We need a mains blower to go inside our kitchen range hoods, and the same unit should later serve air purifiers and equipment cabinets. Plan on 100,000 a year. It's a centrifugal blower with a round outlet that takes a 150 mm duct. On its fastest setting it should move at least 650 m³/h through a short duct, and it should still build about 300 Pa when the duct is nearly blocked. It sits above people's heads while they cook, so no droning blade tone and no motor hum in the sheet metal.

The space in the hood is 215 mm wide, 245 mm from front to back including the outlet, and 230 mm high, with free air on both sides. Keep it under 3.7 kg, because one fitter holds it up with one hand. It hangs behind a flat panel on four M4 screws, 108 mm apart across and 134 mm up and down, centred on the outlet. The screws go in from the front and nobody can reach behind. Supply is 230 V, 50 Hz, with 60 Hz in some markets. The hood's switch gives four speeds by returning one of four wires to neutral. With live and earth that makes a six-way plug, 2 x 3 contacts at 6.35 mm pitch.

It runs for hours in air from -25 to +45 °C with some grease in it. It has to meet IP20 and be earthed. The duct guards the outlet, but the inlets must keep fingers out by themselves. If the wheel jams, it must shut itself off before anything melts. A service person should be able to open it with a screwdriver and wipe the wheel.

**Design reasoning**

**Getting 650 m³/h into a 215 mm space**

The height sets the wheel. A scroll needs room that grows round the wheel, and with a 146 mm wheel mine is 203 mm high. A 170 mm wheel in the same proportions needs 203 x 170/146 = 236 mm, which is over the limit. So I take 146 mm and get the flow from width.

With one inlet, all the air passes one mouth of 118 mm bore: 0.181 m³/s over 0.0109 m² is 16.5 m/s, or 163 Pa of velocity pressure before the wheel does any work. Two mouths halve the speed and leave 41 Pa. The hood has free air on both sides, so I use two inlets and a wheel with two blade rows, 136 mm wide overall. The end thrusts also cancel.

The motor can't sit beside the scroll. From end plate to rotor hub it is 95 mm long, and the blower is already 195 mm wide over its screw lugs. It goes inside the wheel, with the rotor outside the stator, so that the wheel sits directly on the rotor.

A forward-curved wheel builds roughly ρu² against a shut duct. A four-pole motor can't pass 1,500 rpm at 50 Hz: u = 11.5 m/s, so about 160 Pa. For 300 Pa the tips need 16 m/s, about 2,070 rpm. I therefore choose two poles. The motor is pulled far below 3,000 rpm at full flow and speeds up as the duct closes. The price is slip: I estimate 0.44 Nm at 1,350 rpm, which is 62 W of shaft power for a rated input of 195 W.

**Scroll and tongue**

From the blade tips to the wall I leave just over 7 mm at the tongue, 16 mm below, 22 mm behind and 37 mm at the top. The tongue's edge is concave, on a 140 mm radius, so a blade passes it gradually across the width. The two rows stand half a pitch apart. Both measures are against the blade tone.

Folded steel of 0.8 mm would do for the scroll, but over some 0.12 m² it weighs 0.75 kg against less than 0.3 kg for plastic. That half kilo takes the blower past 3.7 kg. I mould the scroll in flame-retardant PP, 2.2 mm thick with 0.6° draft. It parts into an upper and a lower half along a stepped seam, with a tongue and groove at the rear, lips at the throat and four 3.5 mm tapping screws. Mouths that curl inward would lock the mould's core, so they belong to separate inlet supports.

The outlet collar is 149 mm outside and 25 mm long. Since nobody can hold a nut behind the panel, four hardened clip nuts grip wedge-shaped pads of the flange. Tapping the screws into PP would avoid the clips, but the thread would wear with each removal.

**A wheel that stays tight on a hot rotor**

The wheel is glass-filled PP with 60 blades a row. They taper from 2.05 mm at the disc to 0.84 mm at the ends, so each mould half can draw one row. The end rings lie outside the tips, and two slides close the space between them.

PP pressed straight on the 92 mm rotor would come loose. It grows about 25 millionths per kelvin more, which is nearly 0.2 mm over 80 K. So the wheel is moulded round a steel ring with 1 mm of wall, and that ring is pressed on with 0.08 mm of interference. When cold, the ring's hoop stress is at most 210,000 x 0.08/92 = 183 MPa, about half its yield.

**Motor: a small gap and a strong sideways pull**

The stator is 68 mm across and 40 mm long, with 24 slots. The rotor is a ring of laminations with 30 aluminium bars, skewed by one slot to quiet the slot tone. Bars, end rings, wheel seat and spoked bell are die cast round it in one shot. The air gap is 0.35 mm.

The field pulls an off-centre rotor further off, by an estimated 250 to 370 N per millimetre. The rotor hangs from one end, so stiffness decides the layout. The right motor bearing reaches into the stack, 18.5 mm from its middle, and the spokes deepen from 5 mm at the rim to 9 mm at the hub. I estimate 1,300 N/mm for shaft and bell together.

Both motor bearings are 608s in one die-cast tube, 72.5 mm apart. A spring preloads them: 6.2 N/mm x 5 mm = 31 N. The core grips the tube only up to 7 mm short of the right bearing's seat, so pressing it on doesn't close that seat.

Four taps on the winding give the speeds without electronics. A 5 µF capacitor shifts the auxiliary phase. At 60 Hz its 0.65 A means 0.65/(2π x 60 x 5 µF) = 345 V, so I drew a 400 V part, which a shut duct can overload (see the end). A 130 °C cut-out is laced into the winding head, and the end plate is left shut over it so that the draught doesn't cool it.

**Holding the motor without passing on its hum**

Each inlet support has six arms that carry a hexagonal cup. On the left, an NBR damper grips a hexagonal boss of the stator flange. The flats take the reaction torque, for which I allow 0.5 Nm. On the right, a second damper holds a third 608 on the shaft. Screwing the motor straight to the arms would be simpler, but would lead the hum into the panel.

Three guard rings on each support leave gaps of 9.2 mm at most, against a 12 mm test finger. A key and a tab under a rear scroll screw keep the support from turning and let the drive in one way only.

**Wiring box**

Capacitor and plug sit in a PP box under the scroll, in front of the wheel's axis, where the spiral leaves a corner free. The floor of the box is level with the scroll's, so it adds no height. The leads run down a support arm and through a grommet in the lid, and are clamped inside.

**Making and assembling it**

At 100,000 a year, moulds, die-casting dies and progressive stamping tools are justified. The shaft is cold formed and ground, and the dampers are compression moulded. Bearings, capacitor, cut-out, connector, screws, shim, lock washer, E-clip, grommet and cable clip are bought.

1. Wind and varnish the stator core, press it on the tube, and add the bearings and earth screw.
2. Press the shaft into the rotor and the wheel onto it, and balance them as one.
3. Join rotor and stator with spring, shim and E-clip. Add the third bearing, dampers and supports.
4. Lower this drive into the bottom half, and close and screw the top half.
5. Fit the lid, clamp the leads, connect capacitor and plug, and close the box. Push on the clip nuts and test earth, insulation and each speed.

**Check against the brief**

- Space: met. 195 mm wide, 223 mm deep, 209 mm high, against 215, 245 and 230 mm.
- Mass under 3.7 kg: met by estimate. I rate it at 3.0 kg, but the pieces add up to nearer 3.3 kg.
- 650 m³/h: to be tested. I estimate about 760 m³/h, near 1,600 rpm, which is above the 1,350 rpm I rate it at. There it would be only 760 x 1,350/1,600 = 641 m³/h, so the winding must be laid out to hold at least 1,370 rpm at full flow.
- 300 Pa: to be tested.
- Blade tone and hum: to be tested.
- Duct, panel screws, plug and four speeds: met, by a 149 mm collar for the 150 mm duct, clip nuts at 108 x 134 mm, 2 x 3 contacts at 6.35 mm and four taps.
- IP20 at the inlets: met, 9.2 mm against 12 mm.
- Earthing: met, by a screw of its own on the stator flange.
- Jammed wheel: cut-out fitted, to be tested.
- -25 to +45 °C, at 50 and 60 Hz: to be tested. PP gets brittle in the cold, and in steady running the winding must stay under 130 °C, the class of its polyester film.
- Hours in greasy air: to be tested. PP and NBR resist grease, but deposits may unbalance the wheel.
- Air purifiers and cabinets: open until you give me their flow, pressure and air temperature.
- Opening for cleaning: met, four screws once the blower is off the panel.

Still open: with a shut duct and the mains 10% high, the capacitor may see about 440 V, 10% over its rated 400 V. Before release it must become a 450 V part that fits the box.

Weak spots that I accept: at the worst run-out and pull, only about 0.17 mm of the air gap remains. The clip nuts have just 2.5 pitches of thread. About two thirds of the input power turns to heat.

design.py (build123d, millimetres) builds the pieces and their assembly, and ends with product, the parts list, where each made piece names the folder of its shop programs. Its other words: bodies: what moves as one, the first standing still; joins: how the copies of a body hold; joints: a tree, each at 0 in the pose drawn; after: joints that move first; springs: their two ends; order: each copy with the way it comes from, and how far; show: about six seconds of the product at work; stands: false if it is held, hung or bolted down; mounted: what a wall, door or bench holds; along: threaded on before the wire is fixed; part_of: the larger machine; in_place: wound, tied or threaded where it sits; yearly: how many are made in a year; spec: the ratings, loads, sizes and flows of such a product; harnesses: wires and cables with their ends, holds and runs, cut to length. Part 1 of 2:

FILE: design.py
"""Double-inlet centrifugal blower: 146 mm forward-curved wheel on an external-rotor capacitor motor."""
from math import cos, radians, sin, tan

from build123d import *


# Scroll, about the middle of the wheel
WALL, DRAFT = 2.2, 0.6
SLOPE = tan(radians(DRAFT))
SIDE_X, EDGE_R = 82, 12  # half width, and radius of the side walls' edge
FRONT_Y, REAR_Y = -82.5, 97
AXIS_Z, TOP_Z = 91, 112  # from the wheel's axis down to the floor, and up to the crown
SPIRAL_R = {-1: (87, 90), 1: (70, 107)}  # front and rear arc of each half
OUTLET_Z, LEDGE_Z, THROAT_FALL = 42, 18, 0.1  # collar's axis, seam at the front lugs, slope of the throat's roof
COLLAR_R, BORE_R, COLLAR_Y = 74.5, 72.5, -124.5  # spigot for a 150 mm duct, EN 1506
TONGUE_Z, TONGUE_R, BOWL_R = 2.5, 140, 14  # lowest point and radius of the tongue's edge; its blend into the collar
PORT_R, KEY_W, PLAY = 68.5, 6, 0.25  # side openings for the inlet supports, and their play a side
CRUSH, TAB = 0.1, 2  # the seam screws crush the supports' ribs by so much, and clamp their tabs
LIP = 1.5  # overlap along the seam
LUGS = [(81.5, -82, LEDGE_Z), (89, 82, 0)]  # screw places
LUG_H, LUG_SEAT, EAR, EAR_SLIT, GUSSET = 10, 4.5, 8.5, 0.6, 1.6
PILOT_D, CLEAR_D, HEAD_D, BOSS_R = 2.7, 3.9, 7.2, 3.6  # for 3.5 tapping screws

# Flange, right half about the collar's axis
FLANGE_Y, BACK_Y, POCKET_DEPTH, RING_R = -99.5, -92, 4.9, 76
FLANGE = [(45, 76), (47, 74), (61, 74), (62.5, 76), (65.5, 76), (83.5, 56.5), (83.5, -55.5),
          (65.5, -76), (63, -76), (61, -74), (47, -74), (38.5, -82.5)]
POCKETS = [[(15, 73.5), (44.5, 73.5), (44.5, 55)],
           [(63.5, 73.5), (79.5, 56), (60, 43), (50, 54.5), (63.5, 54.5)],
           [(80.5, 53), (80.5, 3), (60, 3), (60, 39.5)],
           [(80.5, -3), (80.5, -54.5), (63.5, -73.5), (63.5, -54.5), (50, -54.5), (50, -3)]]
CHIN_POCKET = [(44, -55), (44, -73), (37.5, -79.5)]
NUT_X, NUT_Z, PAD, PAD_TAPER = 54, 67, 3.3, 1.5  # the pad is a wedge, so that a clip pinches it with its tips
NOSE, NOSE_T = (3.4, 5.9), 1.3  # the pad's lead-in, from the hole, and its thickness at the edge
NUT_W, NUT_T, NUT_GAP, NUT_FREE = 13, 0.76, PAD - 0.2, 2  # off the pad, the legs close by NUT_FREE degrees more
NUT_TIP, NUT_FOLD, NUT_CORNER = 9.3, 6.3, 1.5  # from the hole to the legs' ends and to the fold
NUT_HOLE, NUT_THREAD, NUT_COLLAR, NUT_WINDOW, NUT_WINDOW_ANGLE = 5.5, 4, 1, 7, 100  # M4, 2.5 pitches in a drawn collar

# Wheel; it and the motor's pieces are built along z
WHEEL_R, BLADE_R, WHEEL_END, BLADES = 73, 61.5, 68, 60  # tips, leading edges, half width, blades in a row
BLADE_ROOT, BLADE_DRAFT = 2.05, 0.52
TIP_ANGLE, TIP_LENGTH, CAMBER_R, CAMBER_ANGLE = 50, 2.5, 10, 85
DISC, END_RING, HUB = 2.4, 2.6, (-20, 14)
HUB_RING, HUB_RING_R, HUB_LIP_R = (HUB[0] + 2, HUB[1] - 2), 47, (46.2, 45.7)  # steel ring in the hub, which stays tight on the hot rotor

# Motor, frame 68, two poles
STACK, STATOR_R, AIR_GAP, CORE_R, ROTOR_R = (-19, 21), 34, 0.35, 44.5, 46  # pairs run from left to right
SLOTS, TOOTH, SLOT_R, SLOT_MOUTH, HEAD_R, HEAD_H = 24, 2.2, (22.5, 32.6), 1.8, (17, 32), 18  # stator slots and winding heads
FILM, WEDGE_W, WEDGE_L = 0.35, 5.7, STACK[1] - STACK[0] + 6  # insulating film, and the wedges cut from it
SEPARATOR_R, SEPARATORS = (16, 27), (STACK[0] - 10 - FILM, STACK[1] + 10)
BARS, BAR_D, BAR_R, CAGE_RING = 30, 3, 36.7, 6  # squirrel cage; thin bars limit the current at high slip
SKEW, RELIEF_R = 360 / SLOTS, STATOR_R + AIR_GAP + 0.4  # bars slant by one slot; end rings and spokes lie behind the core's bore
BELL_HUB, BELL_HUB_R, SPOKES, SPOKE_Z, SPOKE_TIP_Z = (25, 52), 9, 8, 42, 47  # the spokes deepen toward the hub, against the magnetic pull
TUBE_R, TUBE, PLATE_Z, PLATE = 13.5, (-64, 23), -43, 2.5  # stator flange and its bearing tube, whose right bearing reaches into the stack
TIGHT_TO, PILOT_R = 9, TUBE_R - 0.02  # the core grips the tube only so far, clear of the bearing's seat
SKIRT_R, SKIRT_Z = 44.5, STACK[0] - CAGE_RING - 2
VENT_R, VENT_D, EARTH_Z, RING_LUG = 28, 16, -47.5, 0.8
LEAD_R, HEAD_Z, PROTECTOR_R, PROTECTOR_H, PROTECTOR_BED = 25, STACK[0] - HEAD_H, 4.5, 5, 3
LEAD_ANGLE, PROTECTOR_ANGLE, EARTH_ANGLE = -90, -150, -30
SHAFT_D, KNURL_D, BEARING_D, BEARING_W, RACE_R = 8, 10, 22, 7, 9.2  # bearing 608, ISO 15
SPRING_D, SPRING_WIRE, SPRING_COILS, SPRING_FREE, SPRING_L = 11, 1.1, 2.5, 12.5, 7.5  # 31 N of preload on the bearings, at 6 N/mm
BEARINGS = (TUBE[0] + SPRING_L, TUBE[1] - BEARING_W, -TUBE[0] - BEARING_W)
SHAFT, SHANK_R, STOP_R, GROOVE_D, GROOVE_W, CLIP_T = (-67, 65), 4.9, 6, 6, 0.75, 0.7  # groove for DIN 6799 6
WASHER = 0.5
GROOVE_Z = TUBE[0] - WASHER - CLIP_T
PRESS, RING_PRESS, HUB_PRESS = 0.05, 0.08, 0.09  # interference on the diameter: stator core, hub ring, rotor's hub
TUBE_KNURL, RING_KNURL = 0.1, 0.2
SEAT_R = (BEARING_D - 0.01) / 2  # transition fit M7
JOURNALS = (SHAFT_D - 0.01, SHAFT_D + 0.005)  # g6, to slide under the spring's preload, and k5

# Inlet supports and dampers
# The mouths are part of the supports, since they would lock the scroll's mould core
MOUTH_R, MOUTH_Z, BELL_R, RIM_R, SKIN = 59, WHEEL_END + 3, 7, 72, 2
RIM_Z, BEAD_Z = SIDE_X + SKIN, SIDE_X - WALL - PORT_R * SLOPE  # the drafted wall bears on both
ARMS, ARM_T, ARM_KNEES = 6, 3, (26, 50)
GUARDS, GUARD_T, GUARD_H = (29.5, 39.5, 49), 1.6, 6  # rings that keep out a 12 mm finger, IP20
BOSS_AF, CUP_AF, CUP, SQUEEZE = 28, 36, (55, 69), 0.4  # hexagons across flats; the rubber's squeeze a side

# Electrical box, about the middle of the wheel
BOX_RIGHT, BOX_REAR, BOX_TOP, BOX_R, BOX_DRAFT = 35, -39.5, -36, 6, 1.5
BOX_ROWS = [(-53, -81.2, -89), (-47, -81.5, -90), (BOX_TOP, -89, -92), (BOX_TOP + SKIN, -89, -92)]  # height, left side, front
HOOD_AT, HOOD_R, HOOD_BORE, FIN_Z = (-81.3, -84.3, -24), 7.5, 5.7, -4  # middle of the hood's top
CABLE_D, GROMMET_HOLE, GROMMET_D, GROMMET_LIP = 6, 8, 11, 1.5
CLIP_AT, CLIP_D, CLIP_BAND, CLIP_REACH = (-48, -82.3, -50.5), 5.5, 1.2, 7.8  # seat and sizes of the cable's P-clip
LID_LIP, LIP_INSET, CATCHES, CATCH_W, CATCH_Z, BARB = 3, 4.8, (-32, 20), 8, -39, 0.6
BOX_SCREWS, BOX_SEAT = [(-58, -51), (15, -51)], -86
CAP_D, CAP_L, CAP_PLAY, CAP_AT, SADDLES = 28, 55, 0.3, (-73, -72.4, -74.5), (-68, -26)
HOOK_X, HOOK_W, HOOK_OVER, HOOK_GRIP = -42, 14, 4.5, 0.2  # it reaches past the can's axis, and is sprung against it
PLUG_AT, PLUG_W, PLUG_H, PLUG_X, PIN_PITCH = (34.1, -75.5, -69.5), 14, 21, (-20.4, 7), 6.35

STANDING = (Align.CENTER, Align.CENTER, Align.MIN)
CENTRE = Pos(Z=AXIS_Z)
MOTOR, LEFT, RIGHT = CENTRE * Rot(Y=90), CENTRE * Rot(Y=-90), CENTRE * Rot(Z=180) * Rot(Y=-90)
CAPACITOR = Pos(CAP_AT) * Rot(Y=90)
PROTECTOR = Rot(Z=PROTECTOR_ANGLE) * Pos(LEAD_R, 0, HEAD_Z + PROTECTOR_BED) * Rot(X=180)


def both_sides(points):
    """A right half outline and its mirror image."""
    return [*points, *((-x, y) for x, y in reversed(points))]


def polar(radius, angle, z):
    return Vector(radius * cos(radians(angle)), radius * sin(radians(angle)), z)


def across(y, z=0):
    """The plane across the outlet at y, facing the front."""
    return Plane((0, y, z), x_dir=(1, 0, 0), z_dir=(0, -1, 0))


def level(z, side=1):
    """The level plane at z, facing up or down."""
    return Plane((0, 0, z), x_dir=(side, 0, 0), z_dir=(0, 0, side))


def turned(*points):
    """A section of (r, z) points, revolved about z."""
    with BuildPart() as body:
        with BuildSketch(Plane.XZ):
            Polygon(*points, align=None)
        revolve(axis=Axis.Z)
    return body.part


def sleeve(inner, outer, start, end):
    return turned((inner, start), (outer, start), (outer, end), (inner, end))


def hexagon(af, start, end, taper=1):
    """A hexagon with round corners that narrows from start to end."""
    with BuildPart() as body:
        with BuildSketch(level(start, 1 if end > start else -1)) as section:
            RegularPolygon(af / 2, 6, major_radius=False)
            fillet(section.vertices(), af / 10)
        extrude(amount=abs(end - start), taper=taper)
    return body.part


def beyond_seam(side):
    """All above (1) or below (-1) the seam, which steps down from the collar's axis to the wheel's."""
    with BuildPart() as body:
        with BuildSketch(Plane.YZ):
            Polygon((-200, OUTLET_Z), (BACK_Y + 0.8, OUTLET_Z), (BACK_Y + 2, LEDGE_Z), (-50, LEDGE_Z), (-30, 0),
                    (200, 0), (200, side * 200), (-200, side * 200), align=None)
        extrude(amount=200, both=True)
    return body.part


def flange_back(side):
    return Plane((0, BACK_Y, OUTLET_Z), x_dir=(1, 0, 0), z_dir=(0, -1, -side * SLOPE))


def volute(side, inset):
    """Spiral, throat and collar of one half: the outside, or at an inset of WALL the air's room."""
    past, radius = 25, BORE_R + WALL - inset
    with BuildPart() as body:
        with BuildSketch(level(-side * past, side)), Locations((0, (FRONT_Y + REAR_Y) / 2)):
            grow = 2 * (past * SLOPE - inset)
            Rectangle(2 * SIDE_X + grow, REAR_Y - FRONT_Y + grow)
        extrude(amount=past + (TOP_Z if side > 0 else AXIS_Z) - inset, taper=DRAFT)
        for end, arc in zip((0, -1), SPIRAL_R[side]):
            crown = body.faces().filter_by(Plane.XY).sort_by(SortBy.AREA)[0]
            fillet(crown.edges().sort_by(Axis.Y)[end], arc - inset)
        cheeks = body.faces().sort_by(Axis.X)
        fillet([e for f in (cheeks[0], cheeks[-1]) for e in f.edges() if side * e.center().Z > 1 - past], EDGE_R - inset)
        # Throat: round above, flat at the sides, with the tongue's concave edge below
        with BuildSketch(across(BACK_Y - 1.5 + inset / 4, OUTLET_Z)):
            flats = both_sides([(radius + side * 60 * SLOPE, -60), (radius, 0)])
            if side > 0:
                Circle(radius)
            else:
                with Locations((0, TONGUE_Z + TONGUE_R - OUTLET_Z)):
                    Circle(TONGUE_R + WALL - inset)
                Rectangle(2 * SIDE_X, 2 * (OUTLET_Z - LEDGE_Z + WALL - inset))
            Polygon(*flats, align=None, mode=Mode.ADD if side > 0 else Mode.INTERSECT)
        extrude(amount=80, dir=(0, 1, -THROAT_FALL if side > 0 else 0))
        # The collar's bore ends in the tongue's bowl
        with BuildSketch(level(OUTLET_Z)) as bowl:
            floor, mouth = FRONT_Y + 1.2 - inset, COLLAR_Y - 30 if inset else FLANGE_Y + 1
            Polygon((0, mouth), (radius, mouth), (radius, floor), (0, floor + 2), align=None)
            fillet(bowl.vertices().group_by(Axis.X)[-1].sort_by(Axis.Y)[-1], BOWL_R + WALL - inset)
        revolve(axis=Axis((0, 0, OUTLET_Z), (0, 1, 0)))
    return body.part


def behind_pads(side):
    """The room for the clip nuts' threaded legs."""
    with BuildPart() as body:
        with BuildSketch(level(OUTLET_Z + side * (NUT_Z + 10), -side)):
            with Locations((0, FLANGE_Y + NUT_T + PAD - 10 * tan(radians(PAD_TAPER)))), GridLocations(2 * NUT_X, 0, 2, 1):
                Rectangle(NUT_W + 1, 5, align=(Align.CENTER, Align.MIN))
        extrude(amount=10 + NUT_TIP + 0.7, taper=PAD_TAPER)
    return body.part


def round_noses(side):
    """The room for the clip nuts' folds; it leaves a nose on each pad that spreads the legs."""
    middle = NUT_T + NUT_GAP / 2
    outline = [(-1, NOSE[0]), (NUT_T, NOSE[0]), (middle - NOSE_T / 2, NOSE[1]), (middle + NOSE_T / 2, NOSE[1]),
               (NUT_T + PAD, NOSE[0]), (10, NOSE[0]), (10, 15), (-1, 15)]
    with BuildPart() as body:
        with BuildSketch(*(Plane.YZ.offset(x) for x in (-NUT_X, NUT_X))):
            Polygon(*[(FLANGE_Y + deep, OUTLET_Z + side * (NUT_Z + out)) for deep, out in outline][::side], align=None)
        extrude(amount=NUT_W / 2 + 0.3, both=True)
    return body.part


def flange(side):
    """Ribbed flange with the collar and two pads for clip nuts."""
    with BuildPart() as body:
        with BuildSketch(across(BACK_Y + 0.5, OUTLET_Z)) as outline:
            Polygon(*both_sides(FLANGE[::-1]), align=None)
            fillet(outline.vertices(), 2)
        extrude(amount=BACK_Y + 0.5 - FLANGE_Y, taper=1)
        split(bisect_by=flange_back(side))
        with BuildPart(mode=Mode.SUBTRACT):
            for corners in [*POCKETS, *(both_sides(p)[len(p):] for p in POCKETS), both_sides(CHIN_POCKET)]:
                with BuildSketch(across(FLANGE_Y - 1, OUTLET_Z).rotated((0, 0, 180))) as pocket:
                    Polygon(*corners[::-1], align=None)
                    fillet(pocket.vertices(), 0.8)
                extrude(amount=POCKET_DEPTH + 1, taper=1.5)
            with BuildSketch(across(BACK_Y, OUTLET_Z)):
                Circle(RING_R)
            extrude(amount=10, taper=1.5, mode=Mode.SUBTRACT)
        add(behind_pads(side), mode=Mode.SUBTRACT)
        for x in (-NUT_X, NUT_X):
            with Locations(across(FLANGE_Y, OUTLET_Z).location * Pos(x, side * NUT_Z)):
                Box(NUT_W + 0.6, 2 * (NUT_TIP + 0.7), 2 * NUT_T, mode=Mode.SUBTRACT)
                Cylinder(3, 20, mode=Mode.SUBTRACT)
        add(round_noses(side), mode=Mode.SUBTRACT)
        with BuildSketch(across(FLANGE_Y + 1, OUTLET_Z)):
            Circle(COLLAR_R + (FLANGE_Y + 1 - COLLAR_Y) * SLOPE)
        extrude(amount=FLANGE_Y + 1 - COLLAR_Y, taper=DRAFT)
    return body.part


def lug(side, reach):
    """A screw boss on the seam with its rounded ear, pointing to +x. Off the wall, a plate and two gussets tie it in."""
    radius = 5.2 if side > 0 else 4.2
    with BuildPart() as body:
        with BuildSketch(level(EAR_SLIT / 2)):
            Rectangle(2 * EAR, 2.4)
        extrude(amount=LUG_H - EAR_SLIT / 2, taper=1.5)
        fillet(body.edges().group_by(Axis.Z)[-1].sort_by(Axis.X)[-1], 4.5)
        if reach > 0:
            with BuildSketch():
                Rectangle(reach + 1, 2 * radius - 0.4, align=(Align.MAX, Align.CENTER))
            extrude(amount=LUG_H - 0.5, taper=1)
            with BuildSketch(level(LUG_H + 1, -1)):
                Rectangle(reach + 0.2, 2 * (radius - GUSSET) - 0.4, align=(Align.MIN, Align.CENTER))
            extrude(amount=LUG_H + 1 - LUG_SEAT, taper=2, mode=Mode.SUBTRACT)
        with BuildSketch():
            Circle(radius)
        extrude(amount=LUG_H - 0.5, taper=1)
    return body.part.rotate(Axis.X, 90 - 90 * side)


def seam_band(inner, outer, start):
    """A strip along the rear seam, between two offsets from the wall's outside."""
    with BuildSketch() as band:
        with Locations((0, (FRONT_Y + REAR_Y) / 2)):
            for out, mode in ((outer, Mode.ADD), (inner, Mode.SUBTRACT)):
                RectangleRounded(2 * (SIDE_X + out), REAR_Y - FRONT_Y + 2 * out, EDGE_R + out, mode=mode)
        split(bisect_by=across(start), keep=Keep.BOTTOM)
    return band.sketch


def ports(side):
    """Openings for the inlet supports; the lower ones run straight up to the seam and have a keyway."""
    with BuildPart() as body:
        with BuildSketch(Plane.YZ):
            Circle(PORT_R)
            if side < 0:
                Polygon(*both_sides([(PORT_R, 0), (PORT_R + 0.4, LEDGE_Z + 2)]), align=None)
                with Locations((0, -PORT_R)):
                    Rectangle(KEY_W + 2 * PLAY, 4)
        extrude(amount=SIDE_X + 5, both=True)
    return body.part


def scroll_half(side):
    """What the upper (1) and the lower (-1) half have in common."""
    with BuildPart() as half:
        add(volute(side, 0))
        add(flange(side))
        for x, y, z in LUGS:
            with Locations(Pos(x, y, z), Pos(-x, y, z) * Rot(Z=180)):
                add(lug(side, x - SIDE_X))
        with BuildSketch(level(0, side)):
            add(seam_band(-1, 1.6, RIM_R + 1))
        extrude(amount=3)
        add(volute(side, WALL), mode=Mode.SUBTRACT)
        add(beyond_seam(side), mode=Mode.INTERSECT)
        add(ports(side), mode=Mode.SUBTRACT)
    return half.part


def seam_screws(rise):
    return [Pos(hand * x, y, z + rise) for x, y, z in LUGS for hand in (1, -1)]


def collar_lap(play):
    """The inner half of the collar's wall, which laps across the seam."""
    with BuildPart() as body:
        with BuildSketch(across(COLLAR_Y, OUTLET_Z)):
            Rectangle(2 * (BORE_R + 0.9 + play), 2 * (LIP + play))
            Circle(BORE_R - play, mode=Mode.SUBTRACT)
        extrude(amount=COLLAR_Y - BACK_Y + 4 - play)
    return body.part


def tab_seats():
    """The room for the supports' tabs between the rear lugs."""
    with BuildPart() as body, Locations((0, LUGS[1][1])), GridLocations(2 * (RIM_Z - PLAY + EAR), 0, 2, 1):
        Box(2 * EAR, 2 * EAR, TAB, align=STANDING)
    return body.part


def make_upper_scroll():
    with BuildPart() as scroll:
        add(scroll_half(1))
        extrude(seam_band(-1.1, 0.5, RIM_R + 2.5), LIP + 0.3, dir=(0, 0, 1), mode=Mode.SUBTRACT)
        add(collar_lap(0.15), mode=Mode.SUBTRACT)
        add(tab_seats(), mode=Mode.SUBTRACT)
        with Locations(*seam_screws(LUG_H + 1)):
            CounterBoreHole(CLEAR_D / 2, HEAD_D / 2, LUG_H + 1 - LUG_SEAT, LUG_H + 1)
    return scroll.part


def make_lower_scroll():
    with BuildPart() as scroll:
        add(scroll_half(-1))
        extrude(seam_band(-0.95, 0.35, RIM_R + 3), LIP, dir=(0, 0, 1))
        add(collar_lap(0))
        # Lips behind the seam's step and along the ledge
        for end, top in ((BACK_Y + 2 + LIP, OUTLET_Z - 1), (FRONT_Y + 1, LEDGE_Z + LIP)):
            with BuildSketch(level(LEDGE_Z)), Locations((0, BACK_Y - LIP)), GridLocations(2 * BORE_R - 1.2, 0, 2, 1):
                Rectangle(1.7, end - BACK_Y + LIP, align=(Align.CENTER, Align.MIN))
            extrude(amount=top - LEDGE_Z, taper=DRAFT)
        with Locations(*seam_screws(0)):
            Hole(PILOT_D / 2, LUG_H + 1)
        # Post in the collar
        with BuildSketch(across(COLLAR_Y + 3, OUTLET_Z - BORE_R)):
            Polygon(*both_sides([(4, -0.5), (1.4, 3.5), (1.2, 6)]), align=None)
        extrude(amount=WALL, both=True)
        # Bosses for the electrical box
        with BuildPart():
            with BuildSketch(level(BOX_SEAT + 2 * SKIN)), Locations(*BOX_SCREWS):
                Circle(BOSS_R)
            extrude(amount=20, taper=-1)
            add(volute(-1, WALL / 2), mode=Mode.SUBTRACT)
            with BuildSketch(level(BOX_SEAT + 2 * SKIN)), Locations(*BOX_SCREWS):
                Circle(PILOT_D / 2)
            extrude(amount=10.5, mode=Mode.SUBTRACT)
    return scroll.part


def make_clip_nut():
    """The threaded leg lies on z = 0 about its hole, and the fold toward +y."""
    high = NUT_GAP + 2 * NUT_T
    with BuildPart() as nut:
        with BuildSketch(Plane.YZ):
            for inset, mode in ((0, Mode.ADD), (NUT_T, Mode.SUBTRACT)):
                with Locations((NUT_FOLD + NUT_T - inset, high / 2)):
                    SlotOverall(30, high - 2 * inset, align=(Align.MAX, Align.CENTER), mode=mode)
        extrude(amount=NUT_W, both=True)
        with BuildSketch(), Locations((0, -NUT_TIP)):
            RectangleRounded(NUT_W, 30, NUT_CORNER, align=(Align.CENTER, Align.MIN))
        extrude(amount=high, mode=Mode.INTERSECT)
        # A window in the fold leaves two spring straps
        with BuildSketch(Plane.YZ), Locations((NUT_FOLD - NUT_GAP / 2, high / 2)):
            Polygon((0, 0), polar(10, -NUT_WINDOW_ANGLE / 2, 0), polar(10, NUT_WINDOW_ANGLE / 2, 0), align=None)
        extrude(amount=NUT_WINDOW / 2, both=True, mode=Mode.SUBTRACT)
        add(sleeve(0, (NUT_THREAD + NUT_T) / 2, -NUT_COLLAR, 0))
        Hole(NUT_THREAD / 2)
        with Locations((0, 0, high)):
            Hole(NUT_HOLE / 2, NUT_T)
    return nut.part


def both_rows(shape):
    """The second row of blades stands half a pitch on from the first."""
    return [shape, shape.mirror(Plane.XY).rotate(Axis.Z, 180 / BLADES)]


def within_tips():
    """The prism on whose flats one row's blade tips lie."""
    with BuildPart() as prism:
        with BuildSketch():
            RegularPolygon(WHEEL_R - 0.2, BLADES, major_radius=False, rotation=180 / BLADES)
        extrude(amount=WHEEL_END + 1)
    return prism.part


def make_wheel():
    """Two rows of forward-curved blades on a centre disc, each bound by an end ring."""
    with BuildPart() as blade:
        with BuildSketch(level(DISC / 2)):
            with BuildLine():
                way = polar(1, TIP_ANGLE, 0)
                tip = Line(Vector(WHEEL_R, 0) + way * 2, Vector(WHEEL_R, 0) - way * TIP_LENGTH)
                JernArc(tip @ 1, tip % 1, CAMBER_R, -CAMBER_ANGLE)
                offset(amount=BLADE_ROOT / 2)
            make_face()
        extrude(amount=WHEEL_END, taper=BLADE_DRAFT)
        add(within_tips(), mode=Mode.INTERSECT)
        # The leading edge flares into the disc
        with BuildSketch(Plane.XZ.rotated((0, 0, -30))):
            with BuildLine():
                edge = Polyline((BLADE_R - 4, 0), (WHEEL_R + 1, 0), (WHEEL_R + 1, WHEEL_END), (BLADE_R, WHEEL_END), (BLADE_R - 0.8, 22))
                TangentArc(edge @ 1, edge @ 0, tangent=edge % 1)
            make_face()
        revolve(axis=Axis.Z, revolution_arc=60, mode=Mode.INTERSECT)
    with BuildPart() as ring:
        add(turned((WHEEL_R - 1, WHEEL_END), (WHEEL_R + END_RING, WHEEL_END), (WHEEL_R + END_RING, WHEEL_END - END_RING),
                   (WHEEL_R - 1, WHEEL_END - END_RING - 0.4)))
        add(within_tips(), mode=Mode.SUBTRACT)
    with BuildPart() as wheel:
        hub = HUB_RING_R + SKIN
        add(turned((HUB_LIP_R[0], HUB[0]), (hub, HUB[0]), (hub + 0.3, -DISC / 2), (WHEEL_R, -DISC / 2), (WHEEL_R, DISC / 2),
                   (hub + 0.3, DISC / 2), (hub, HUB[1]), (HUB_LIP_R[1], HUB[1])))
        add(sleeve(0, HUB_RING_R, *HUB_RING), mode=Mode.SUBTRACT)
        fillet(wheel.edges().filter_by(GeomType.CIRCLE).group_by(SortBy.RADIUS)[-2], 0.8)
        add(both_rows(ring.part))
        with PolarLocations(0, BLADES):
            add(both_rows(blade.part))
    return wheel.part


def make_hub_ring():
    """The wheel is moulded onto its knurl and round both its ends."""
    bore, (start, end) = ROTOR_R - RING_PRESS / 2, HUB_RING
    return turned((bore + 0.15, start), (HUB_RING_R, start), (HUB_RING_R, end), (bore, end), (bore, start + 1))


def make_inlet_support(hand):
    """Bell mouth, clamped in the scroll's left (1) or right (-1) wall, whose arms carry three guard rings and a damper's cup."""
    waist = RIM_Z - BELL_R
    with BuildPart() as arm:
        with BuildSketch(level(waist, -1)):
            Rectangle(3 * MOUTH_R, ARM_T)
        extrude(amount=waist - CUP[0], taper=1)
        with BuildSketch(Plane.XZ):
            Polygon((15, CUP[0] + 1), (24, CUP[0] + 1), (MOUTH_R - 2, MOUTH_Z), (MOUTH_R + 1, MOUTH_Z), (MOUTH_R + 1, waist),
                    (ARM_KNEES[1], waist), (ARM_KNEES[0], CUP[1] + WALL), (15, CUP[1] + WALL), align=None)
        extrude(amount=ARM_T, both=True, mode=Mode.INTERSECT)
    with BuildPart() as tab:
        out, rear, _ = LUGS[1]
        with BuildSketch(level(RIM_Z)), Locations((TAB / 2, 0)):
            Rectangle(TAB + 0.1, 3 * rear)
        extrude(amount=LUG_H, taper=0.5)
        with BuildSketch(Plane((0, 0, 0), x_dir=(0, hand, 0), z_dir=(hand, 0, 0))):
            Polygon((MOUTH_R + BELL_R + 0.2, RIM_Z), (rear + 5, RIM_Z), (rear + 5, out + 4), (RIM_R + 2, out + 4),
                    (MOUTH_R + BELL_R + 0.3, RIM_Z + 2), align=None)
            with Locations((rear, out + 5)):
                SlotCenterToCenter(10, CLEAR_D, rotation=90, mode=Mode.SUBTRACT)
        extrude(amount=2 * TAB, both=True, mode=Mode.INTERSECT)
    with BuildPart() as support:
        with BuildSketch(Plane.XZ):
            with BuildLine():
                lip = Polyline((MOUTH_R, waist), (MOUTH_R + 0.2, MOUTH_Z), (MOUTH_R + SKIN - 0.2, MOUTH_Z), (MOUTH_R + SKIN, waist))
                # Rim, groove for the scroll's wall, and bead
                rim = Polyline((MOUTH_R + BELL_R, RIM_Z), (RIM_R, RIM_Z), (RIM_R, RIM_Z - SKIN), (PORT_R - PLAY, RIM_Z - SKIN),
                               (PORT_R - PLAY, BEAD_Z), (PORT_R + 1.5, BEAD_Z), (PORT_R + 1.5, BEAD_Z - SKIN),
                               (MOUTH_R + BELL_R + 0.3, BEAD_Z - SKIN), (MOUTH_R + BELL_R, RIM_Z - SKIN))
                RadiusArc(lip @ 0, rim @ 0, BELL_R)
                RadiusArc(lip @ 1, rim @ 1, BELL_R - SKIN)
            make_face()
        revolve(axis=Axis.Z)
        with Locations((-PORT_R, 0, SIDE_X - 1.5)):
            Box(2.8, KEY_W, 5)
        # The tab lies under a rear screw; with the key it lets the drive in one way only
        add(tab.part)
        with BuildSketch(level(BEAD_Z - 0.5)), Locations(*(polar(PORT_R + CRUSH - 1, angle, 0) for angle in (-150, -30, 30, 150))):
            Circle(1)
        extrude(amount=SIDE_X - BEAD_Z + 1)
        add(hexagon(CUP_AF + 2 * WALL + 0.5, CUP[1] + WALL, CUP[0]))
        with PolarLocations(0, ARMS):
            add(arm.part)
        for r in GUARDS:
            top = waist - (waist - CUP[1] - WALL) * (ARM_KNEES[1] - r) / (ARM_KNEES[1] - ARM_KNEES[0])
            inner, outer = r - GUARD_T / 2, r + GUARD_T / 2
            add(turned((inner, top), (inner + 0.1, top - GUARD_H), (outer - 0.1, top - GUARD_H), (outer, top)))
        add(hexagon(CUP_AF, *CUP), mode=Mode.SUBTRACT)
        Hole(1.5)  # vents the cup as the damper goes in
    return support.part


def damper(seat, eye):
    with BuildPart() as body:
        add(hexagon(CUP_AF + 2 * SQUEEZE, *CUP))
        add(seat, mode=Mode.SUBTRACT)
        add(sleeve(0, eye, *CUP), mode=Mode.SUBTRACT)
        mouth, *_, nose = body.faces().sort_by(Axis.Z)
        chamfer(mouth.inner_wires()[0].edges() + nose.outer_wire().edges(), 2 * SQUEEZE)
    return body.part


def make_stator_damper():
    return damper(hexagon(BOSS_AF - 2 * SQUEEZE, PLATE_Z, TUBE[0]).mirror(Plane.XY), BEARING_D / 2)


def make_bearing_damper():
    return damper(sleeve(0, BEARING_D / 2 - SQUEEZE, CUP[0], BEARINGS[2] + BEARING_W), RACE_R)


def make_stator_flange():
    """Vented cover with the bearing tube; its hexagon takes the motor's reaction into the damper."""
    seat, tube, inside = SEAT_R, TUBE_R + PRESS / 2, PLATE_Z + PLATE
    with BuildPart() as carrier:
        add(turned((0, PLATE_Z), (SKIRT_R - 0.4, PLATE_Z), (SKIRT_R, SKIRT_Z), (SKIRT_R - 2, SKIRT_Z), (SKIRT_R - 2.6, inside),
                   (TUBE_R + 1.5, inside), (TUBE_R + 1.1, STACK[0]),
                   (tube, STACK[0]), (tube, TIGHT_TO), (PILOT_R, TIGHT_TO + 1), (PILOT_R, TUBE[1] - 1.5), (tube - 0.5, TUBE[1]), (0, TUBE[1])))
        fillet(carrier.edges().filter_by(GeomType.CIRCLE).sort_by(Axis.Z)[0], 3)
        fillet(carrier.edges().filter_by(GeomType.CIRCLE).filter_by_position(Axis.Z, inside - 0.1, inside + 0.1), 1)
        add(hexagon(BOSS_AF, PLATE_Z, TUBE[0]))
        left, right = BEARINGS[0] + BEARING_W, BEARINGS[1]
        add(turned((0, TUBE[0]), (seat + 0.2, TUBE[0]), (seat + 0.2, BEARINGS[0] - 1), (seat, BEARINGS[0]), (seat, left), (seat - 1, left),
                   (seat - 1.9, sum(TUBE) / 2), (seat - 1, right), (seat, right), (seat, TUBE[1] - 0.6), (seat + 0.3, TUBE[1]), (0, TUBE[1])),
            mode=Mode.SUBTRACT)
        # Vents, one of them for the leads; over the protector the plate is shut against the draught
        with BuildSketch(level(PLATE_Z)), Locations(*(polar(VENT_R, LEAD_ANGLE + 60 * k, 0) for k in (0, 2, 3, 4))):
            Circle(VENT_D / 2)
        extrude(amount=PLATE, taper=5, mode=Mode.SUBTRACT)
        with Locations(polar(VENT_R, EARTH_ANGLE, EARTH_Z)):
            Cone(4.5, 5, PLATE_Z - EARTH_Z, align=STANDING)
            Hole(2)
    return carrier.part


def slots(wedge=0):
    """The stator's slots, between teeth of even width."""
    with BuildSketch() as sketch, PolarLocations(0, SLOTS):
        Polygon(*both_sides([(r * tan(radians(180 / SLOTS)) - TOOTH / 2, r) for r in (SLOT_R[0], SLOT_R[1] - wedge)]), align=None)
    return sketch.sketch


def make_stator_core():
    with BuildPart() as core:
        with BuildSketch(level(STACK[0])):
            Circle(STATOR_R)
            Circle(TUBE_R, mode=Mode.SUBTRACT)
            add(slots(), mode=Mode.SUBTRACT)
            with PolarLocations(STATOR_R, SLOTS):
                Rectangle(4, SLOT_MOUTH, mode=Mode.SUBTRACT)
        extrude(amount=STACK[1] - STACK[0])
    return core.part


def make_winding():
    """Main and auxiliary phase with the speed taps."""
    with BuildPart() as winding:
        with Locations((0, 0, STACK[0] - HEAD_H), (0, 0, STACK[1] + 1)):
            add(sleeve(*HEAD_R, 0, HEAD_H - 1))
        rims = winding.edges().filter_by(GeomType.CIRCLE).group_by(Axis.Z)
        fillet(rims[0] + rims[-1], 2)
        with BuildSketch(level(STACK[0] - 1)):
            add(slots(FILM))
        extrude(amount=STACK[1] - STACK[0] + 2)
        with Locations(*((0, 0, z) for z in SEPARATORS)):
            add(make_phase_separator(), mode=Mode.SUBTRACT)
        add(PROTECTOR * sleeve(0, PROTECTOR_R, 0, PROTECTOR_H), mode=Mode.SUBTRACT)
    return winding.part


def make_slot_wedge():
    """Shuts a slot under the teeth's tips."""
    with BuildPart() as wedge:
        Box(WEDGE_W, WEDGE_L, FILM, align=STANDING)
        fillet(wedge.edges().filter_by(Axis.Z), 1)
    return wedge.part


def make_phase_separator():
    """Laid on each head of the main phase before the auxiliary phase is wound over it."""
    return sleeve(*SEPARATOR_R, 0, FILM)


def make_rotor_core():
    with BuildPart() as core:
        with BuildSketch(level(STACK[0])):
            Circle(CORE_R)
            Circle(STATOR_R + AIR_GAP, mode=Mode.SUBTRACT)
        length = STACK[1] - STACK[0]
        extrude(amount=length)
        with BuildSketch(level(STACK[0] - 1), mode=Mode.PRIVATE) as slot, Locations((BAR_R, 0)):
            Circle(BAR_D / 2)
        bar = Solid.extrude_linear_with_rotation(slot.sketch.face(), (0, 0, STACK[0] - 1), (0, 0, length + 2), SKEW * (length + 2) / length)
        with PolarLocations(0, BARS):
            add(bar, mode=Mode.SUBTRACT)
    return core.part


def bell(bore, draft):
    """End rings, wheel seat, spokes and hub; beyond the core, the bore closes by the draft."""
    start, end = STACK[0] - CAGE_RING, STACK[1] + CAGE_RING
    foot = (bore - 0.4 * draft, end)
    with BuildPart() as spoke:
        with BuildSketch(level(end)):
            Rectangle(ROTOR_R + 5, 4.4, align=(Align.MAX, Align.CENTER))
        extrude(amount=BELL_HUB[1] - end, taper=2)
        add(turned(foot, (ROTOR_R - 1.5, end), (ROTOR_R - 5, SPOKE_TIP_Z), (BELL_HUB_R - 2, BELL_HUB[1] - 1),
                   (BELL_HUB_R - 2, SPOKE_Z), (bore - draft, SPOKE_Z)), mode=Mode.INTERSECT)
    with BuildPart() as body:
        add(turned((RELIEF_R + 0.4, start), (ROTOR_R + 1.7, start), (ROTOR_R + 1.5, HUB[0]), (ROTOR_R, HUB[0]), (ROTOR_R, HUB_RING[1] - 2),
                   (ROTOR_R - 0.4, HUB_RING[1]), (ROTOR_R - 0.4, end), foot, (bore, STACK[1]),
                   (RELIEF_R + 0.1, STACK[1]), (RELIEF_R, STACK[0])))
        with PolarLocations(0, SPOKES):
            add(spoke.part)
        add(turned((KNURL_D / 2, BELL_HUB[0]), (BELL_HUB_R - 0.3, BELL_HUB[0]), (BELL_HUB_R, SPOKE_Z),
                   (BELL_HUB_R - 0.3, BELL_HUB[1]), (KNURL_D / 2, BELL_HUB[1])))
    return body.part


def make_rotor_cage():
    """Bars and bell, cast round the core in one shot."""
    with BuildPart() as cage:
        add(bell(RELIEF_R, 0))
        add(make_rotor_core(), mode=Mode.SUBTRACT)
    return cage.part


def make_shaft():
    """The rotor's hub is pressed up to the collar, whose other face lies on a bearing."""
    long, short, knurl = JOURNALS[0] / 2, JOURNALS[1] / 2, (KNURL_D + HUB_PRESS) / 2
    with BuildPart() as shaft:
        add(turned((0, SHAFT[0]), (long, SHAFT[0]), (long, TUBE[1]), (STOP_R, TUBE[1]), (STOP_R, BELL_HUB[0]),
                   (knurl, BELL_HUB[0]), (knurl, BELL_HUB[1]), (SHANK_R, BELL_HUB[1] + 1), (SHANK_R, BEARINGS[2]),
                   (short, BEARINGS[2]), (short, SHAFT[1]), (0, SHAFT[1])))
        ends = shaft.edges().filter_by(GeomType.CIRCLE).sort_by(Axis.Z)
        chamfer([ends[0], ends[-1]], 0.5)
        add(sleeve(GROOVE_D / 2, SHAFT_D, GROOVE_Z, GROOVE_Z + GROOVE_W), mode=Mode.SUBTRACT)
    return shaft.part


def under_lid(rise):
    """All below the box's rim, which is level in front and then follows the scroll; or that far above it."""
    arc = SPIRAL_R[-1][0]
    with BuildPart() as body:
        with BuildSketch(Plane.YZ):
            Polygon((-150, -150), (0, -150), (0, BOX_TOP + rise), (-150, BOX_TOP + rise), align=None)
            with Locations((FRONT_Y + arc, arc - AXIS_Z)):
                Circle(arc + 0.3 + SKIN - rise, mode=Mode.SUBTRACT)
        extrude(amount=150, both=True)
    return body.part


def tub(inset):
    """The box's outside, or its room: near the rim it flares forward, and to the left for the cable."""
    with BuildPart() as body:
        for z, left, front in BOX_ROWS:
            with BuildSketch(level(z)), Locations((left + inset, front + inset)):
                less = 2 * inset + (BOX_TOP - z) * tan(radians(BOX_DRAFT))
                RectangleRounded(BOX_RIGHT - left - less, BOX_REAR - front - less, BOX_R - inset, align=Align.MIN)
        loft(ruled=True)
        extrude(body.faces().sort_by(Axis.Z)[0], AXIS_Z + BOX_ROWS[0][0] - inset, taper=BOX_DRAFT)
        fillet(body.edges().group_by(Axis.Z)[0], BOX_R - 1.2 - inset)
    return body.part


def screw_cones(radius, start, end, taper):
    """A cone at each of the box's screws."""
    with BuildPart() as cones, Locations(*((x, y, start) for x, y in BOX_SCREWS)):
        Cone(radius, radius - (end - start) * tan(radians(taper)), end - start, align=STANDING)
    return cones.part


def capacitor_room():
    """Takes the largest can, which lies on the saddles."""
    return Pos(Z=CAP_PLAY) * CAPACITOR * sleeve(0, CAP_D / 2 + CAP_PLAY, 0, CAP_L)


def under_hook(to_barb):
    """The slot in the floor below the hook's barb, which also drains the box."""
    with BuildPart() as way:
        with BuildSketch(level(-AXIS_Z)), Locations((HOOK_X, CAP_AT[1] + CAP_D / 2)):
            Rectangle(HOOK_W + 1, 1.8, align=(Align.CENTER, Align.MAX))
        extrude(amount=AXIS_Z + CAP_AT[2] + to_barb * HOOK_OVER, taper=DRAFT)
    return way.part


def make_box():
    with BuildPart() as box:
        add(tub(0))
        add(tub(SKIN), mode=Mode.SUBTRACT)
        add(under_lid(0), mode=Mode.INTERSECT)
        # Saddles and end stops for the capacitor
        with BuildPart():
            with BuildSketch(level(1 - AXIS_Z)):
                with Locations(*((x, CAP_AT[1] - 1) for x in SADDLES)):
                    Rectangle(1.5, CAP_D)
                with Locations((CAP_AT[0] - 1.4, CAP_AT[1]), (CAP_AT[0] + CAP_L + 1.4, CAP_AT[1])):
                    Rectangle(1.5, 10)
            extrude(amount=9, taper=1)
            add(capacitor_room(), mode=Mode.SUBTRACT)
            add(tub(SKIN / 2), mode=Mode.INTERSECT)
        # Hook that snaps over the can and presses it to the front wall
        with BuildPart():
            with BuildSketch(level(1 - AXIS_Z)), Locations((HOOK_X, CAP_AT[1] + CAP_D / 2 + 0.5)):
                Rectangle(HOOK_W, 3)
            extrude(amount=AXIS_Z - 1 + CAP_AT[2] + HOOK_OVER, taper=DRAFT)
            add(Pos(Y=-HOOK_GRIP) * CAPACITOR * sleeve(0, CAP_D / 2, 0, CAP_L), mode=Mode.SUBTRACT)
        add(under_hook(False), mode=Mode.SUBTRACT)
        # Windows for the lid's catches
        with Locations(*((x, BOX_ROWS[-1][2], CATCH_Z - 1.5) for x in CATCHES)):
            Box(CATCH_W + 1, 10, 3, mode=Mode.SUBTRACT)
        # Sunk seats for the screws
        add(screw_cones(HEAD_D / 2 + SKIN, 1 - AXIS_Z, BOX_SEAT + SKIN, 2))
        add(screw_cones(HEAD_D / 2 + 0.3, -AXIS_Z, BOX_SEAT, 2), mode=Mode.SUBTRACT)
        add(screw_cones(CLEAR_D / 2, BOX_SEAT, BOX_SEAT + SKIN, 1), mode=Mode.SUBTRACT)
        with Locations(PLUG_AT):
            Box(10, PLUG_W + 0.2, PLUG_H + 0.2, mode=Mode.SUBTRACT)
    return box.part


def cable_way():
    """The room under the lid's hood, and the grommet's hole."""
    deep = HOOD_AT[2] - BOX_TOP + LID_LIP
    return Pos(HOOD_AT) * turned((0, 0), (0, -deep), (HOOD_BORE + 0.2, -deep), (HOOD_BORE, -SKIN), (GROMMET_HOLE / 2, -SKIN), (GROMMET_HOLE / 2, 0))


def make_box_lid():
    top, left, front = BOX_ROWS[-1]
    with BuildPart() as lip:
        add(tub(SKIN + 0.15))
        add(Pos(Z=-LID_LIP) * under_lid(0), mode=Mode.SUBTRACT)
        with BuildSketch(level(top, -1)), Locations((LIP_INSET - BOX_RIGHT, front + 2 * SKIN)):
            RectangleRounded(BOX_RIGHT - BOX_ROWS[0][1] - 2 * LIP_INSET, BOX_REAR - LIP_INSET - front - 2 * SKIN, 2, align=Align.MIN)
        extrude(amount=AXIS_Z, taper=-DRAFT, mode=Mode.SUBTRACT)
        with Locations(HOOD_AT):
            Box(3 * HOOD_R, 4 * HOOD_R, AXIS_Z, mode=Mode.SUBTRACT)
        # Catches, ramped both ways, hold the front rim
        wall, back = front + SKIN + 0.55, front + 2 * SKIN + 0.3
        with BuildSketch(*(Plane.YZ.offset(x) for x in CATCHES)):
            Polygon((back, top), (wall + 0.15, top), (wall + 0.15, CATCH_Z), (wall - BARB, CATCH_Z - 0.5), (wall - BARB, CATCH_Z - 1),
                    (wall + 0.7, CATCH_Z - 2.8), (back - 0.1, CATCH_Z - 2.8), align=None)
        extrude(amount=CATCH_W / 2, both=True)
    # Hood for the cable's grommet; its front wall runs up as a fin that shields the cable
    with BuildPart() as hood:
        high, deep = FIN_Z - HOOD_AT[2], HOOD_AT[2] - BOX_TOP + LID_LIP
        add(turned((HOOD_BORE, 0), (HOOD_R - 0.2, 0), (HOOD_R - 0.5, high), (HOOD_BORE + 0.25, high)))
        with BuildSketch(across(-2.5)):
            Polygon(*both_sides([(HOOD_R, 0), (3.5, high)]), align=None)
        extrude(amount=HOOD_R, mode=Mode.INTERSECT)
        split(bisect_by=across(-2.5).rotated((-3, 0, 0)))
        add(turned((0, -deep), (HOOD_R, -deep), (HOOD_R - 0.2, 0), (0, 0)))
    with BuildPart() as lid:
        add(tub(0))
        add(under_lid(0), mode=Mode.SUBTRACT)
        add(lip.part)
        # Ribs that keep the capacitor in its saddles, and sockets for the scroll's bosses
        with BuildSketch(level(BOX_TOP - 11, -1)), Locations(*((-x, CAP_AT[1] + 7) for x in SADDLES)):
            Rectangle(1.6, 9)
        extrude(amount=22, taper=0.6)
        add(capacitor_room(), mode=Mode.SUBTRACT)
        add(screw_cones(BOSS_R + SKIN, BOX_SEAT + SKIN, -60, -1))
        add(screw_cones(BOSS_R + 0.2, BOX_SEAT + 2 * SKIN, -60, -1), mode=Mode.SUBTRACT)
        add(screw_cones(CLEAR_D / 2, BOX_SEAT + SKIN, BOX_SEAT + 2 * SKIN, 1), mode=Mode.SUBTRACT)
        # Boss for the cable's clip
        boss = top - CLIP_AT[2]
        add(Pos(CLIP_AT) * turned((PILOT_D / 2, 0), (BOSS_R, 0), (BOSS_R + 0.3, boss), (0, boss), (0, boss - 3), (PILOT_D / 2 - 0.13, boss - 3)))
        add(under_lid(SKIN), mode=Mode.INTERSECT)
        add(Pos(HOOD_AT) * hood.part - under_lid(0))
        add(cable_way(), mode=Mode.SUBTRACT)
    return lid.part


def make_grommet():
    """The wall that it sits in ends at z = 0."""
    with BuildPart() as grommet:
        add(sleeve(CABLE_D / 2, GROMMET_D / 2, -SKIN - GROMMET_LIP, GROMMET_LIP))
        fillet(grommet.edges().filter_by(GeomType.CIRCLE).group_by(SortBy.RADIUS)[-1], 1)
        add(sleeve(GROMMET_HOLE / 2, GROMMET_D, -SKIN, 0), mode=Mode.SUBTRACT)
    return grommet.part


def make_cable_clip():
    """P-clip, hanging under z = 0 about its screw."""
    outer = CLIP_D / 2 + CLIP_BAND
    with BuildPart() as clip:
        with BuildSketch(Plane.YZ), Locations((CLIP_REACH, 0)):
            Rectangle(CLIP_REACH + 4, 2 * CLIP_BAND, align=Align.MAX)
            with Locations((0, -outer)):
                Circle(outer)
                Circle(CLIP_D / 2, mode=Mode.SUBTRACT)
        extrude(amount=5, both=True)
        Hole(CLEAR_D / 2)
    return clip.part


def make_capacitor():
    with BuildPart() as can:
        Cylinder(CAP_D / 2, CAP_L, align=STANDING)
        fillet(can.edges().filter_by(GeomType.CIRCLE), 1)
    return can.part


def make_connector():
    """Six-way panel housing; the box's wall ends at x = 0."""
    with BuildPart() as plug:
        with BuildSketch(Plane.XZ):
            edge = PLUG_H / 2
            Polygon((PLUG_X[0], 0), (PLUG_X[1], 0), (PLUG_X[1], edge + 2.5), (3.3, edge + 4.5), (3.3, edge), (-SKIN - 0.1, edge),
                    (-SKIN - 0.1, edge + 0.6), (-SKIN - 4, edge), (PLUG_X[0], edge), align=None)
            mirror(about=Plane.XZ)
        extrude(amount=PLUG_W / 2, both=True)
        # Stop ribs, with the latch window between them
        with Locations((1.7, 0, -edge - 1), (1.7, 0, 1), (1.7, 0, 7.5)):
            Box(3.3, PLUG_W + 2.4, 4)
        with Locations(*((x, -PLUG_W / 2 - 1.2, 7.5) for x in (0.9, 2.2))):
            Box(0.8, 2, 3, mode=Mode.SUBTRACT)
        with Locations((5.15, 0, 0)):
            Box(3.7, PLUG_W + 2.4, PLUG_H + 4)
        with BuildSketch(Plane.YZ.offset(PLUG_X[1])), GridLocations(PIN_PITCH, PIN_PITCH, 2, 3):
            Circle(2.6)
            Circle(1.05, mode=Mode.SUBTRACT)
        extrude(amount=-12, mode=Mode.SUBTRACT)
    return plug.part


def make_protector():
    with BuildPart() as can:
        Cylinder(PROTECTOR_R, PROTECTOR_H, align=STANDING)
        fillet(can.edges().sort_by(Axis.Z)[-1], 1)
    return can.part


def make_bearing_inner():
    return sleeve(SHAFT_D / 2, 6.25, 0, BEARING_W)


def make_bearing_outer():
    with BuildPart() as ring:
        add(sleeve(RACE_R, BEARING_D / 2, 0, BEARING_W))
        add(sleeve(6.3, RACE_R, 0.3, BEARING_W - 0.3))
    return ring.part


def make_preload_spring():
    return sleeve(SPRING_D / 2 - SPRING_WIRE, SPRING_D / 2, 0, SPRING_L)


def make_shim():
    return sleeve(SHAFT_D / 2 + 0.05, 7, 0, WASHER)


def make_lock_washer():
    return sleeve(2.15, 4.5, 0, WASHER)


def make_e_clip():
    with BuildPart() as clip:
        with BuildSketch():
            Circle(GROOVE_D)
            Circle(GROOVE_D / 2, mode=Mode.SUBTRACT)
            Polygon(*both_sides([(2.6, 0), (2.6, 3), (4, 6)]), align=None, mode=Mode.SUBTRACT)
        extrude(amount=CLIP_T)
    return clip.part


def make_screw(d, length, head_d, head_h, point):
    with BuildPart() as screw:
        add(turned((0, -length), (d / 2 - point / 2, -length), (d / 2, point - length), (d / 2, 0), (head_d / 2, 0), (head_d / 2, head_h), (0, head_h)))
        fillet(screw.edges().sort_by(Axis.Z)[-1], head_h / 2)
        with BuildSketch(level(head_h)):
            Rectangle(d, 0.9)
            Rectangle(0.9, d)
        extrude(amount=-1.8, mode=Mode.SUBTRACT)
    return screw.part


def at(x, y, z):
    """A point about the wheel's middle, in the product's frame."""
    return [x, y, z + AXIS_Z]


def on_motor(radius, angle, z):
    return list((MOTOR * Pos(polar(radius, angle, z))).position)

if __name__ == "__main__":
    nut, wedge, separator, screw = make_clip_nut(), make_slot_wedge(), make_phase_separator(), make_screw(3.5, 13, 6.6, 2.9, 2.8)
    inner, outer = make_bearing_inner(), make_bearing_outer()
    pads = CENTRE * across(FLANGE_Y + 2 * NUT_T + (PAD + NUT_GAP) / 2, OUTLET_Z).location
    earth = MOTOR * Pos(polar(VENT_R, EARTH_ANGLE, EARTH_Z - RING_LUG)) * Rot(X=180)
    assembly = Compound(children=[
        CENTRE * make_lower_scroll(),  # Lower scroll-1
        CENTRE * make_upper_scroll(),  # Upper scroll-1
        *[pads * Pos(x, z) * Rot(Z=turn) * Rot(X=PAD_TAPER / 2) * nut for z, turn in ((NUT_Z, 0), (-NUT_Z, 180)) for x in (-NUT_X, NUT_X)],  # Clip nut
        *[CENTRE * place * screw for place in seam_screws(LUG_SEAT)],  # Scroll screw
        LEFT * make_inlet_support(1),  # Inlet support-1
        RIGHT * make_inlet_support(-1),  # Right inlet support-1
        LEFT * make_stator_damper(),  # Stator damper-1
        RIGHT * make_bearing_damper(),  # Bearing damper-1
        MOTOR * make_stator_flange(),  # Stator flange-1
        MOTOR * make_stator_core(),  # Stator core-1
        MOTOR * make_winding(),  # Winding-1
        *[MOTOR * Pos(Z=z) * separator for z in SEPARATORS],  # Phase separator
        *[MOTOR * Rot(Z=360 * k / SLOTS) * Pos(0, SLOT_R[1], sum(STACK) / 2) * Rot(X=90) * wedge for k in range(SLOTS)],  # Slot wedge
        MOTOR * PROTECTOR * make_protector(),  # Thermal protector-1
        earth * make_lock_washer(),  # Lock washer-1
        earth * Pos(Z=WASHER) * make_screw(4, 8, 8, 3.1, 0.5),  # Earth screw-1
        MOTOR * make_rotor_core(),  # Rotor core-1
        MOTOR * make_rotor_cage(),  # Rotor cage-1
        MOTOR * make_shaft(),  # Shaft-1
        *[MOTOR * Pos(Z=z) * inner for z in BEARINGS],  # Bearing inner
        *[MOTOR * Pos(Z=z) * outer for z in BEARINGS],  # Bearing outer
        MOTOR * Pos(Z=TUBE[0]) * make_preload_spring(),  # Preload spring-1
        MOTOR * Pos(Z=TUBE[0] - WASHER) * make_shim(),  # Shim-1
        MOTOR * Pos(Z=GROOVE_Z) * make_e_clip(),  # E-clip-1
        MOTOR * make_wheel(),  # Wheel-1
        MOTOR * make_hub_ring(),  # Hub ring-1
        CENTRE * make_box(),  # Box-1
        CENTRE * make_box_lid(),  # Box lid-1
        *[CENTRE * Pos(x, y, BOX_SEAT) * Rot(X=180) * screw for x, y in BOX_SCREWS],  # Box screw
        CENTRE * Pos(HOOD_AT) * make_grommet(),  # Grommet-1
        CENTRE * Pos(CLIP_AT) * make_cable_clip(),  # Cable clip-1
        CENTRE * Pos(CLIP_AT) * Pos(Z=-2 * CLIP_BAND) * Rot(X=180) * screw,  # Clip screw-1
        CENTRE * CAPACITOR * make_capacitor(),  # Capacitor-1
        CENTRE * Pos(PLUG_AT) * Rot(Y=BOX_DRAFT) * make_connector(),  # Connector-1
    ])


def made(folder, material, finish, **more):
    return {"folder": folder, "material": material, "finish": finish, **more}


def put(way, travel, *copies):
    return {"put": list(copies), "from": way, "travel": travel}


def head_lead(copy, angle, way):
    """A lead that starts along the left winding head, one way round or the other."""
    out = polar(way, angle + 90, 0)
    return {"on": copy, "by": "lead", "at": on_motor(LEAD_R, angle, HEAD_Z - 1), "out": [0, out.Y, -out.X]}


BLACK = "#303034 plastic"
PLUS_X, MINUS_X, UP, DOWN = [1, 0, 0], [-1, 0, 0], [0, 0, 1], [0, 0, -1]
PINS = {str(k + 1): at(PLUG_AT[0] + PLUG_X[0], PLUG_AT[1] + (k % 2 - 0.5) * PIN_PITCH, PLUG_AT[2] + (1 - k // 2) * PIN_PITCH) for k in range(6)}
WEDGES = [f"Slot wedge-{k + 1}" for k in range(SLOTS)]

product = {
    "name": "Double-inlet centrifugal blower",
    "yearly": 100000,
    "part_of": "range hood",
    "stands": False,
    "mounted": [f"Clip nut-{k}" for k in (1, 2, 3, 4)],  # by the hood's four screws
    "pieces": {
        "Lower scroll": made("lower_scroll", "PP V0", BLACK),
        "Upper scroll": made("upper_scroll", "PP V0", BLACK),
        "Clip nut": made("clip_nut", "steel C45", "zinc steel", flexible=True),
        "Wheel": made("wheel", "PP-GF30", "#cfcfcb plastic"),  # a flame-retardant grade, as for the supports
        "Hub ring": made("hub_ring", "structural steel S355", "steel"),
        "Inlet support": made("inlet_support", "PP-GF30", "#4a4a4d plastic"),
        "Right inlet support": made("right_inlet_support", "PP-GF30", "#4a4a4d plastic"),
        "Stator damper": made("stator_damper", "rubber NBR", "black rubber"),
        "Bearing damper": made("bearing_damper", "rubber NBR", "black rubber"),
        "Stator flange": made("stator_flange", "aluminium A380", "aluminium"),
        "Stator core": made("stator_core", "electrical steel M400-50A", "steel"),  # epoxy coat for slot liners
        "Winding": made("winding", "copper winding", "copper"),
        "Slot wedge": made("slot_wedge", "polyester film", "white plastic"),
        "Phase separator": made("phase_separator", "polyester film", "white plastic", flexible=True),
        "Rotor core": made("rotor_core", "electrical steel M400-50A", "steel"),
        "Rotor cage": made("rotor_cage", "aluminium A380", "aluminium"),  # the alloy's resistance sets the motor's curve
        "Shaft": made("shaft", "steel C45", "steel"),
        "Preload spring": made("preload_spring", "spring steel", "steel"),
        "Box": made("box", "PP V0", BLACK),
        "Box lid": made("box_lid", "PP V0", BLACK),
        "Bearing inner": {"bought": "BEARING 608"},
        "Bearing outer": {"bought": "BEARING 608"},
        "Shim": {"bought": "shim washer DIN 988 8 x 14 x 0.5", "finish": "steel", "material": "spring steel", "grams": 0.4},
        "Lock washer": {"bought": "DIN137 M4"},
        "E-clip": {"bought": "DIN6799 6"},
        "Scroll screw": {"bought": "TAPPING 3.5x13"},
        "Box screw": {"bought": "TAPPING 3.5x13"},
        "Clip screw": {"bought": "TAPPING 3.5x13"},
        "Cable clip": {"bought": "nylon P-clip 5.5", "finish": "white plastic", "material": "PA6 V0", "grams": 0.5},
        "Grommet": {"bought": "rubber grommet 6 x 8 x 11 for a 2 mm wall", "finish": "black rubber", "material": "rubber NBR", "grams": 0.3},
        "Earth screw": {"bought": "ISO7045 M4x8"},
        "Thermal protector": {"bought": "bimetal thermal cut-out 250 V 2.5 A 130 C", "finish": "white plastic", "material": "PET", "grams": 2},
        "Capacitor": {"bought": "run capacitor 5 uF 400 V class S2, 28 x 55, twin tabs", "finish": "white plastic", "material": "PP V0", "grams": 40},
        "Connector": {"bought": "panel connector 6-way, 6.35 pitch, 250 V 10 A", "finish": "#e6e0c8 plastic", "material": "PA6 V0", "grams": 8},
    },
    "bodies": {
        "housing": ["Lower scroll-1"],
        "rotor": ["Wheel-1", "Hub ring-1", "Rotor cage-1", "Rotor core-1", "Shaft-1", "Preload spring-1", "Shim-1", "E-clip-1",
                  *(f"Bearing inner-{k}" for k in (1, 2, 3))],
    },
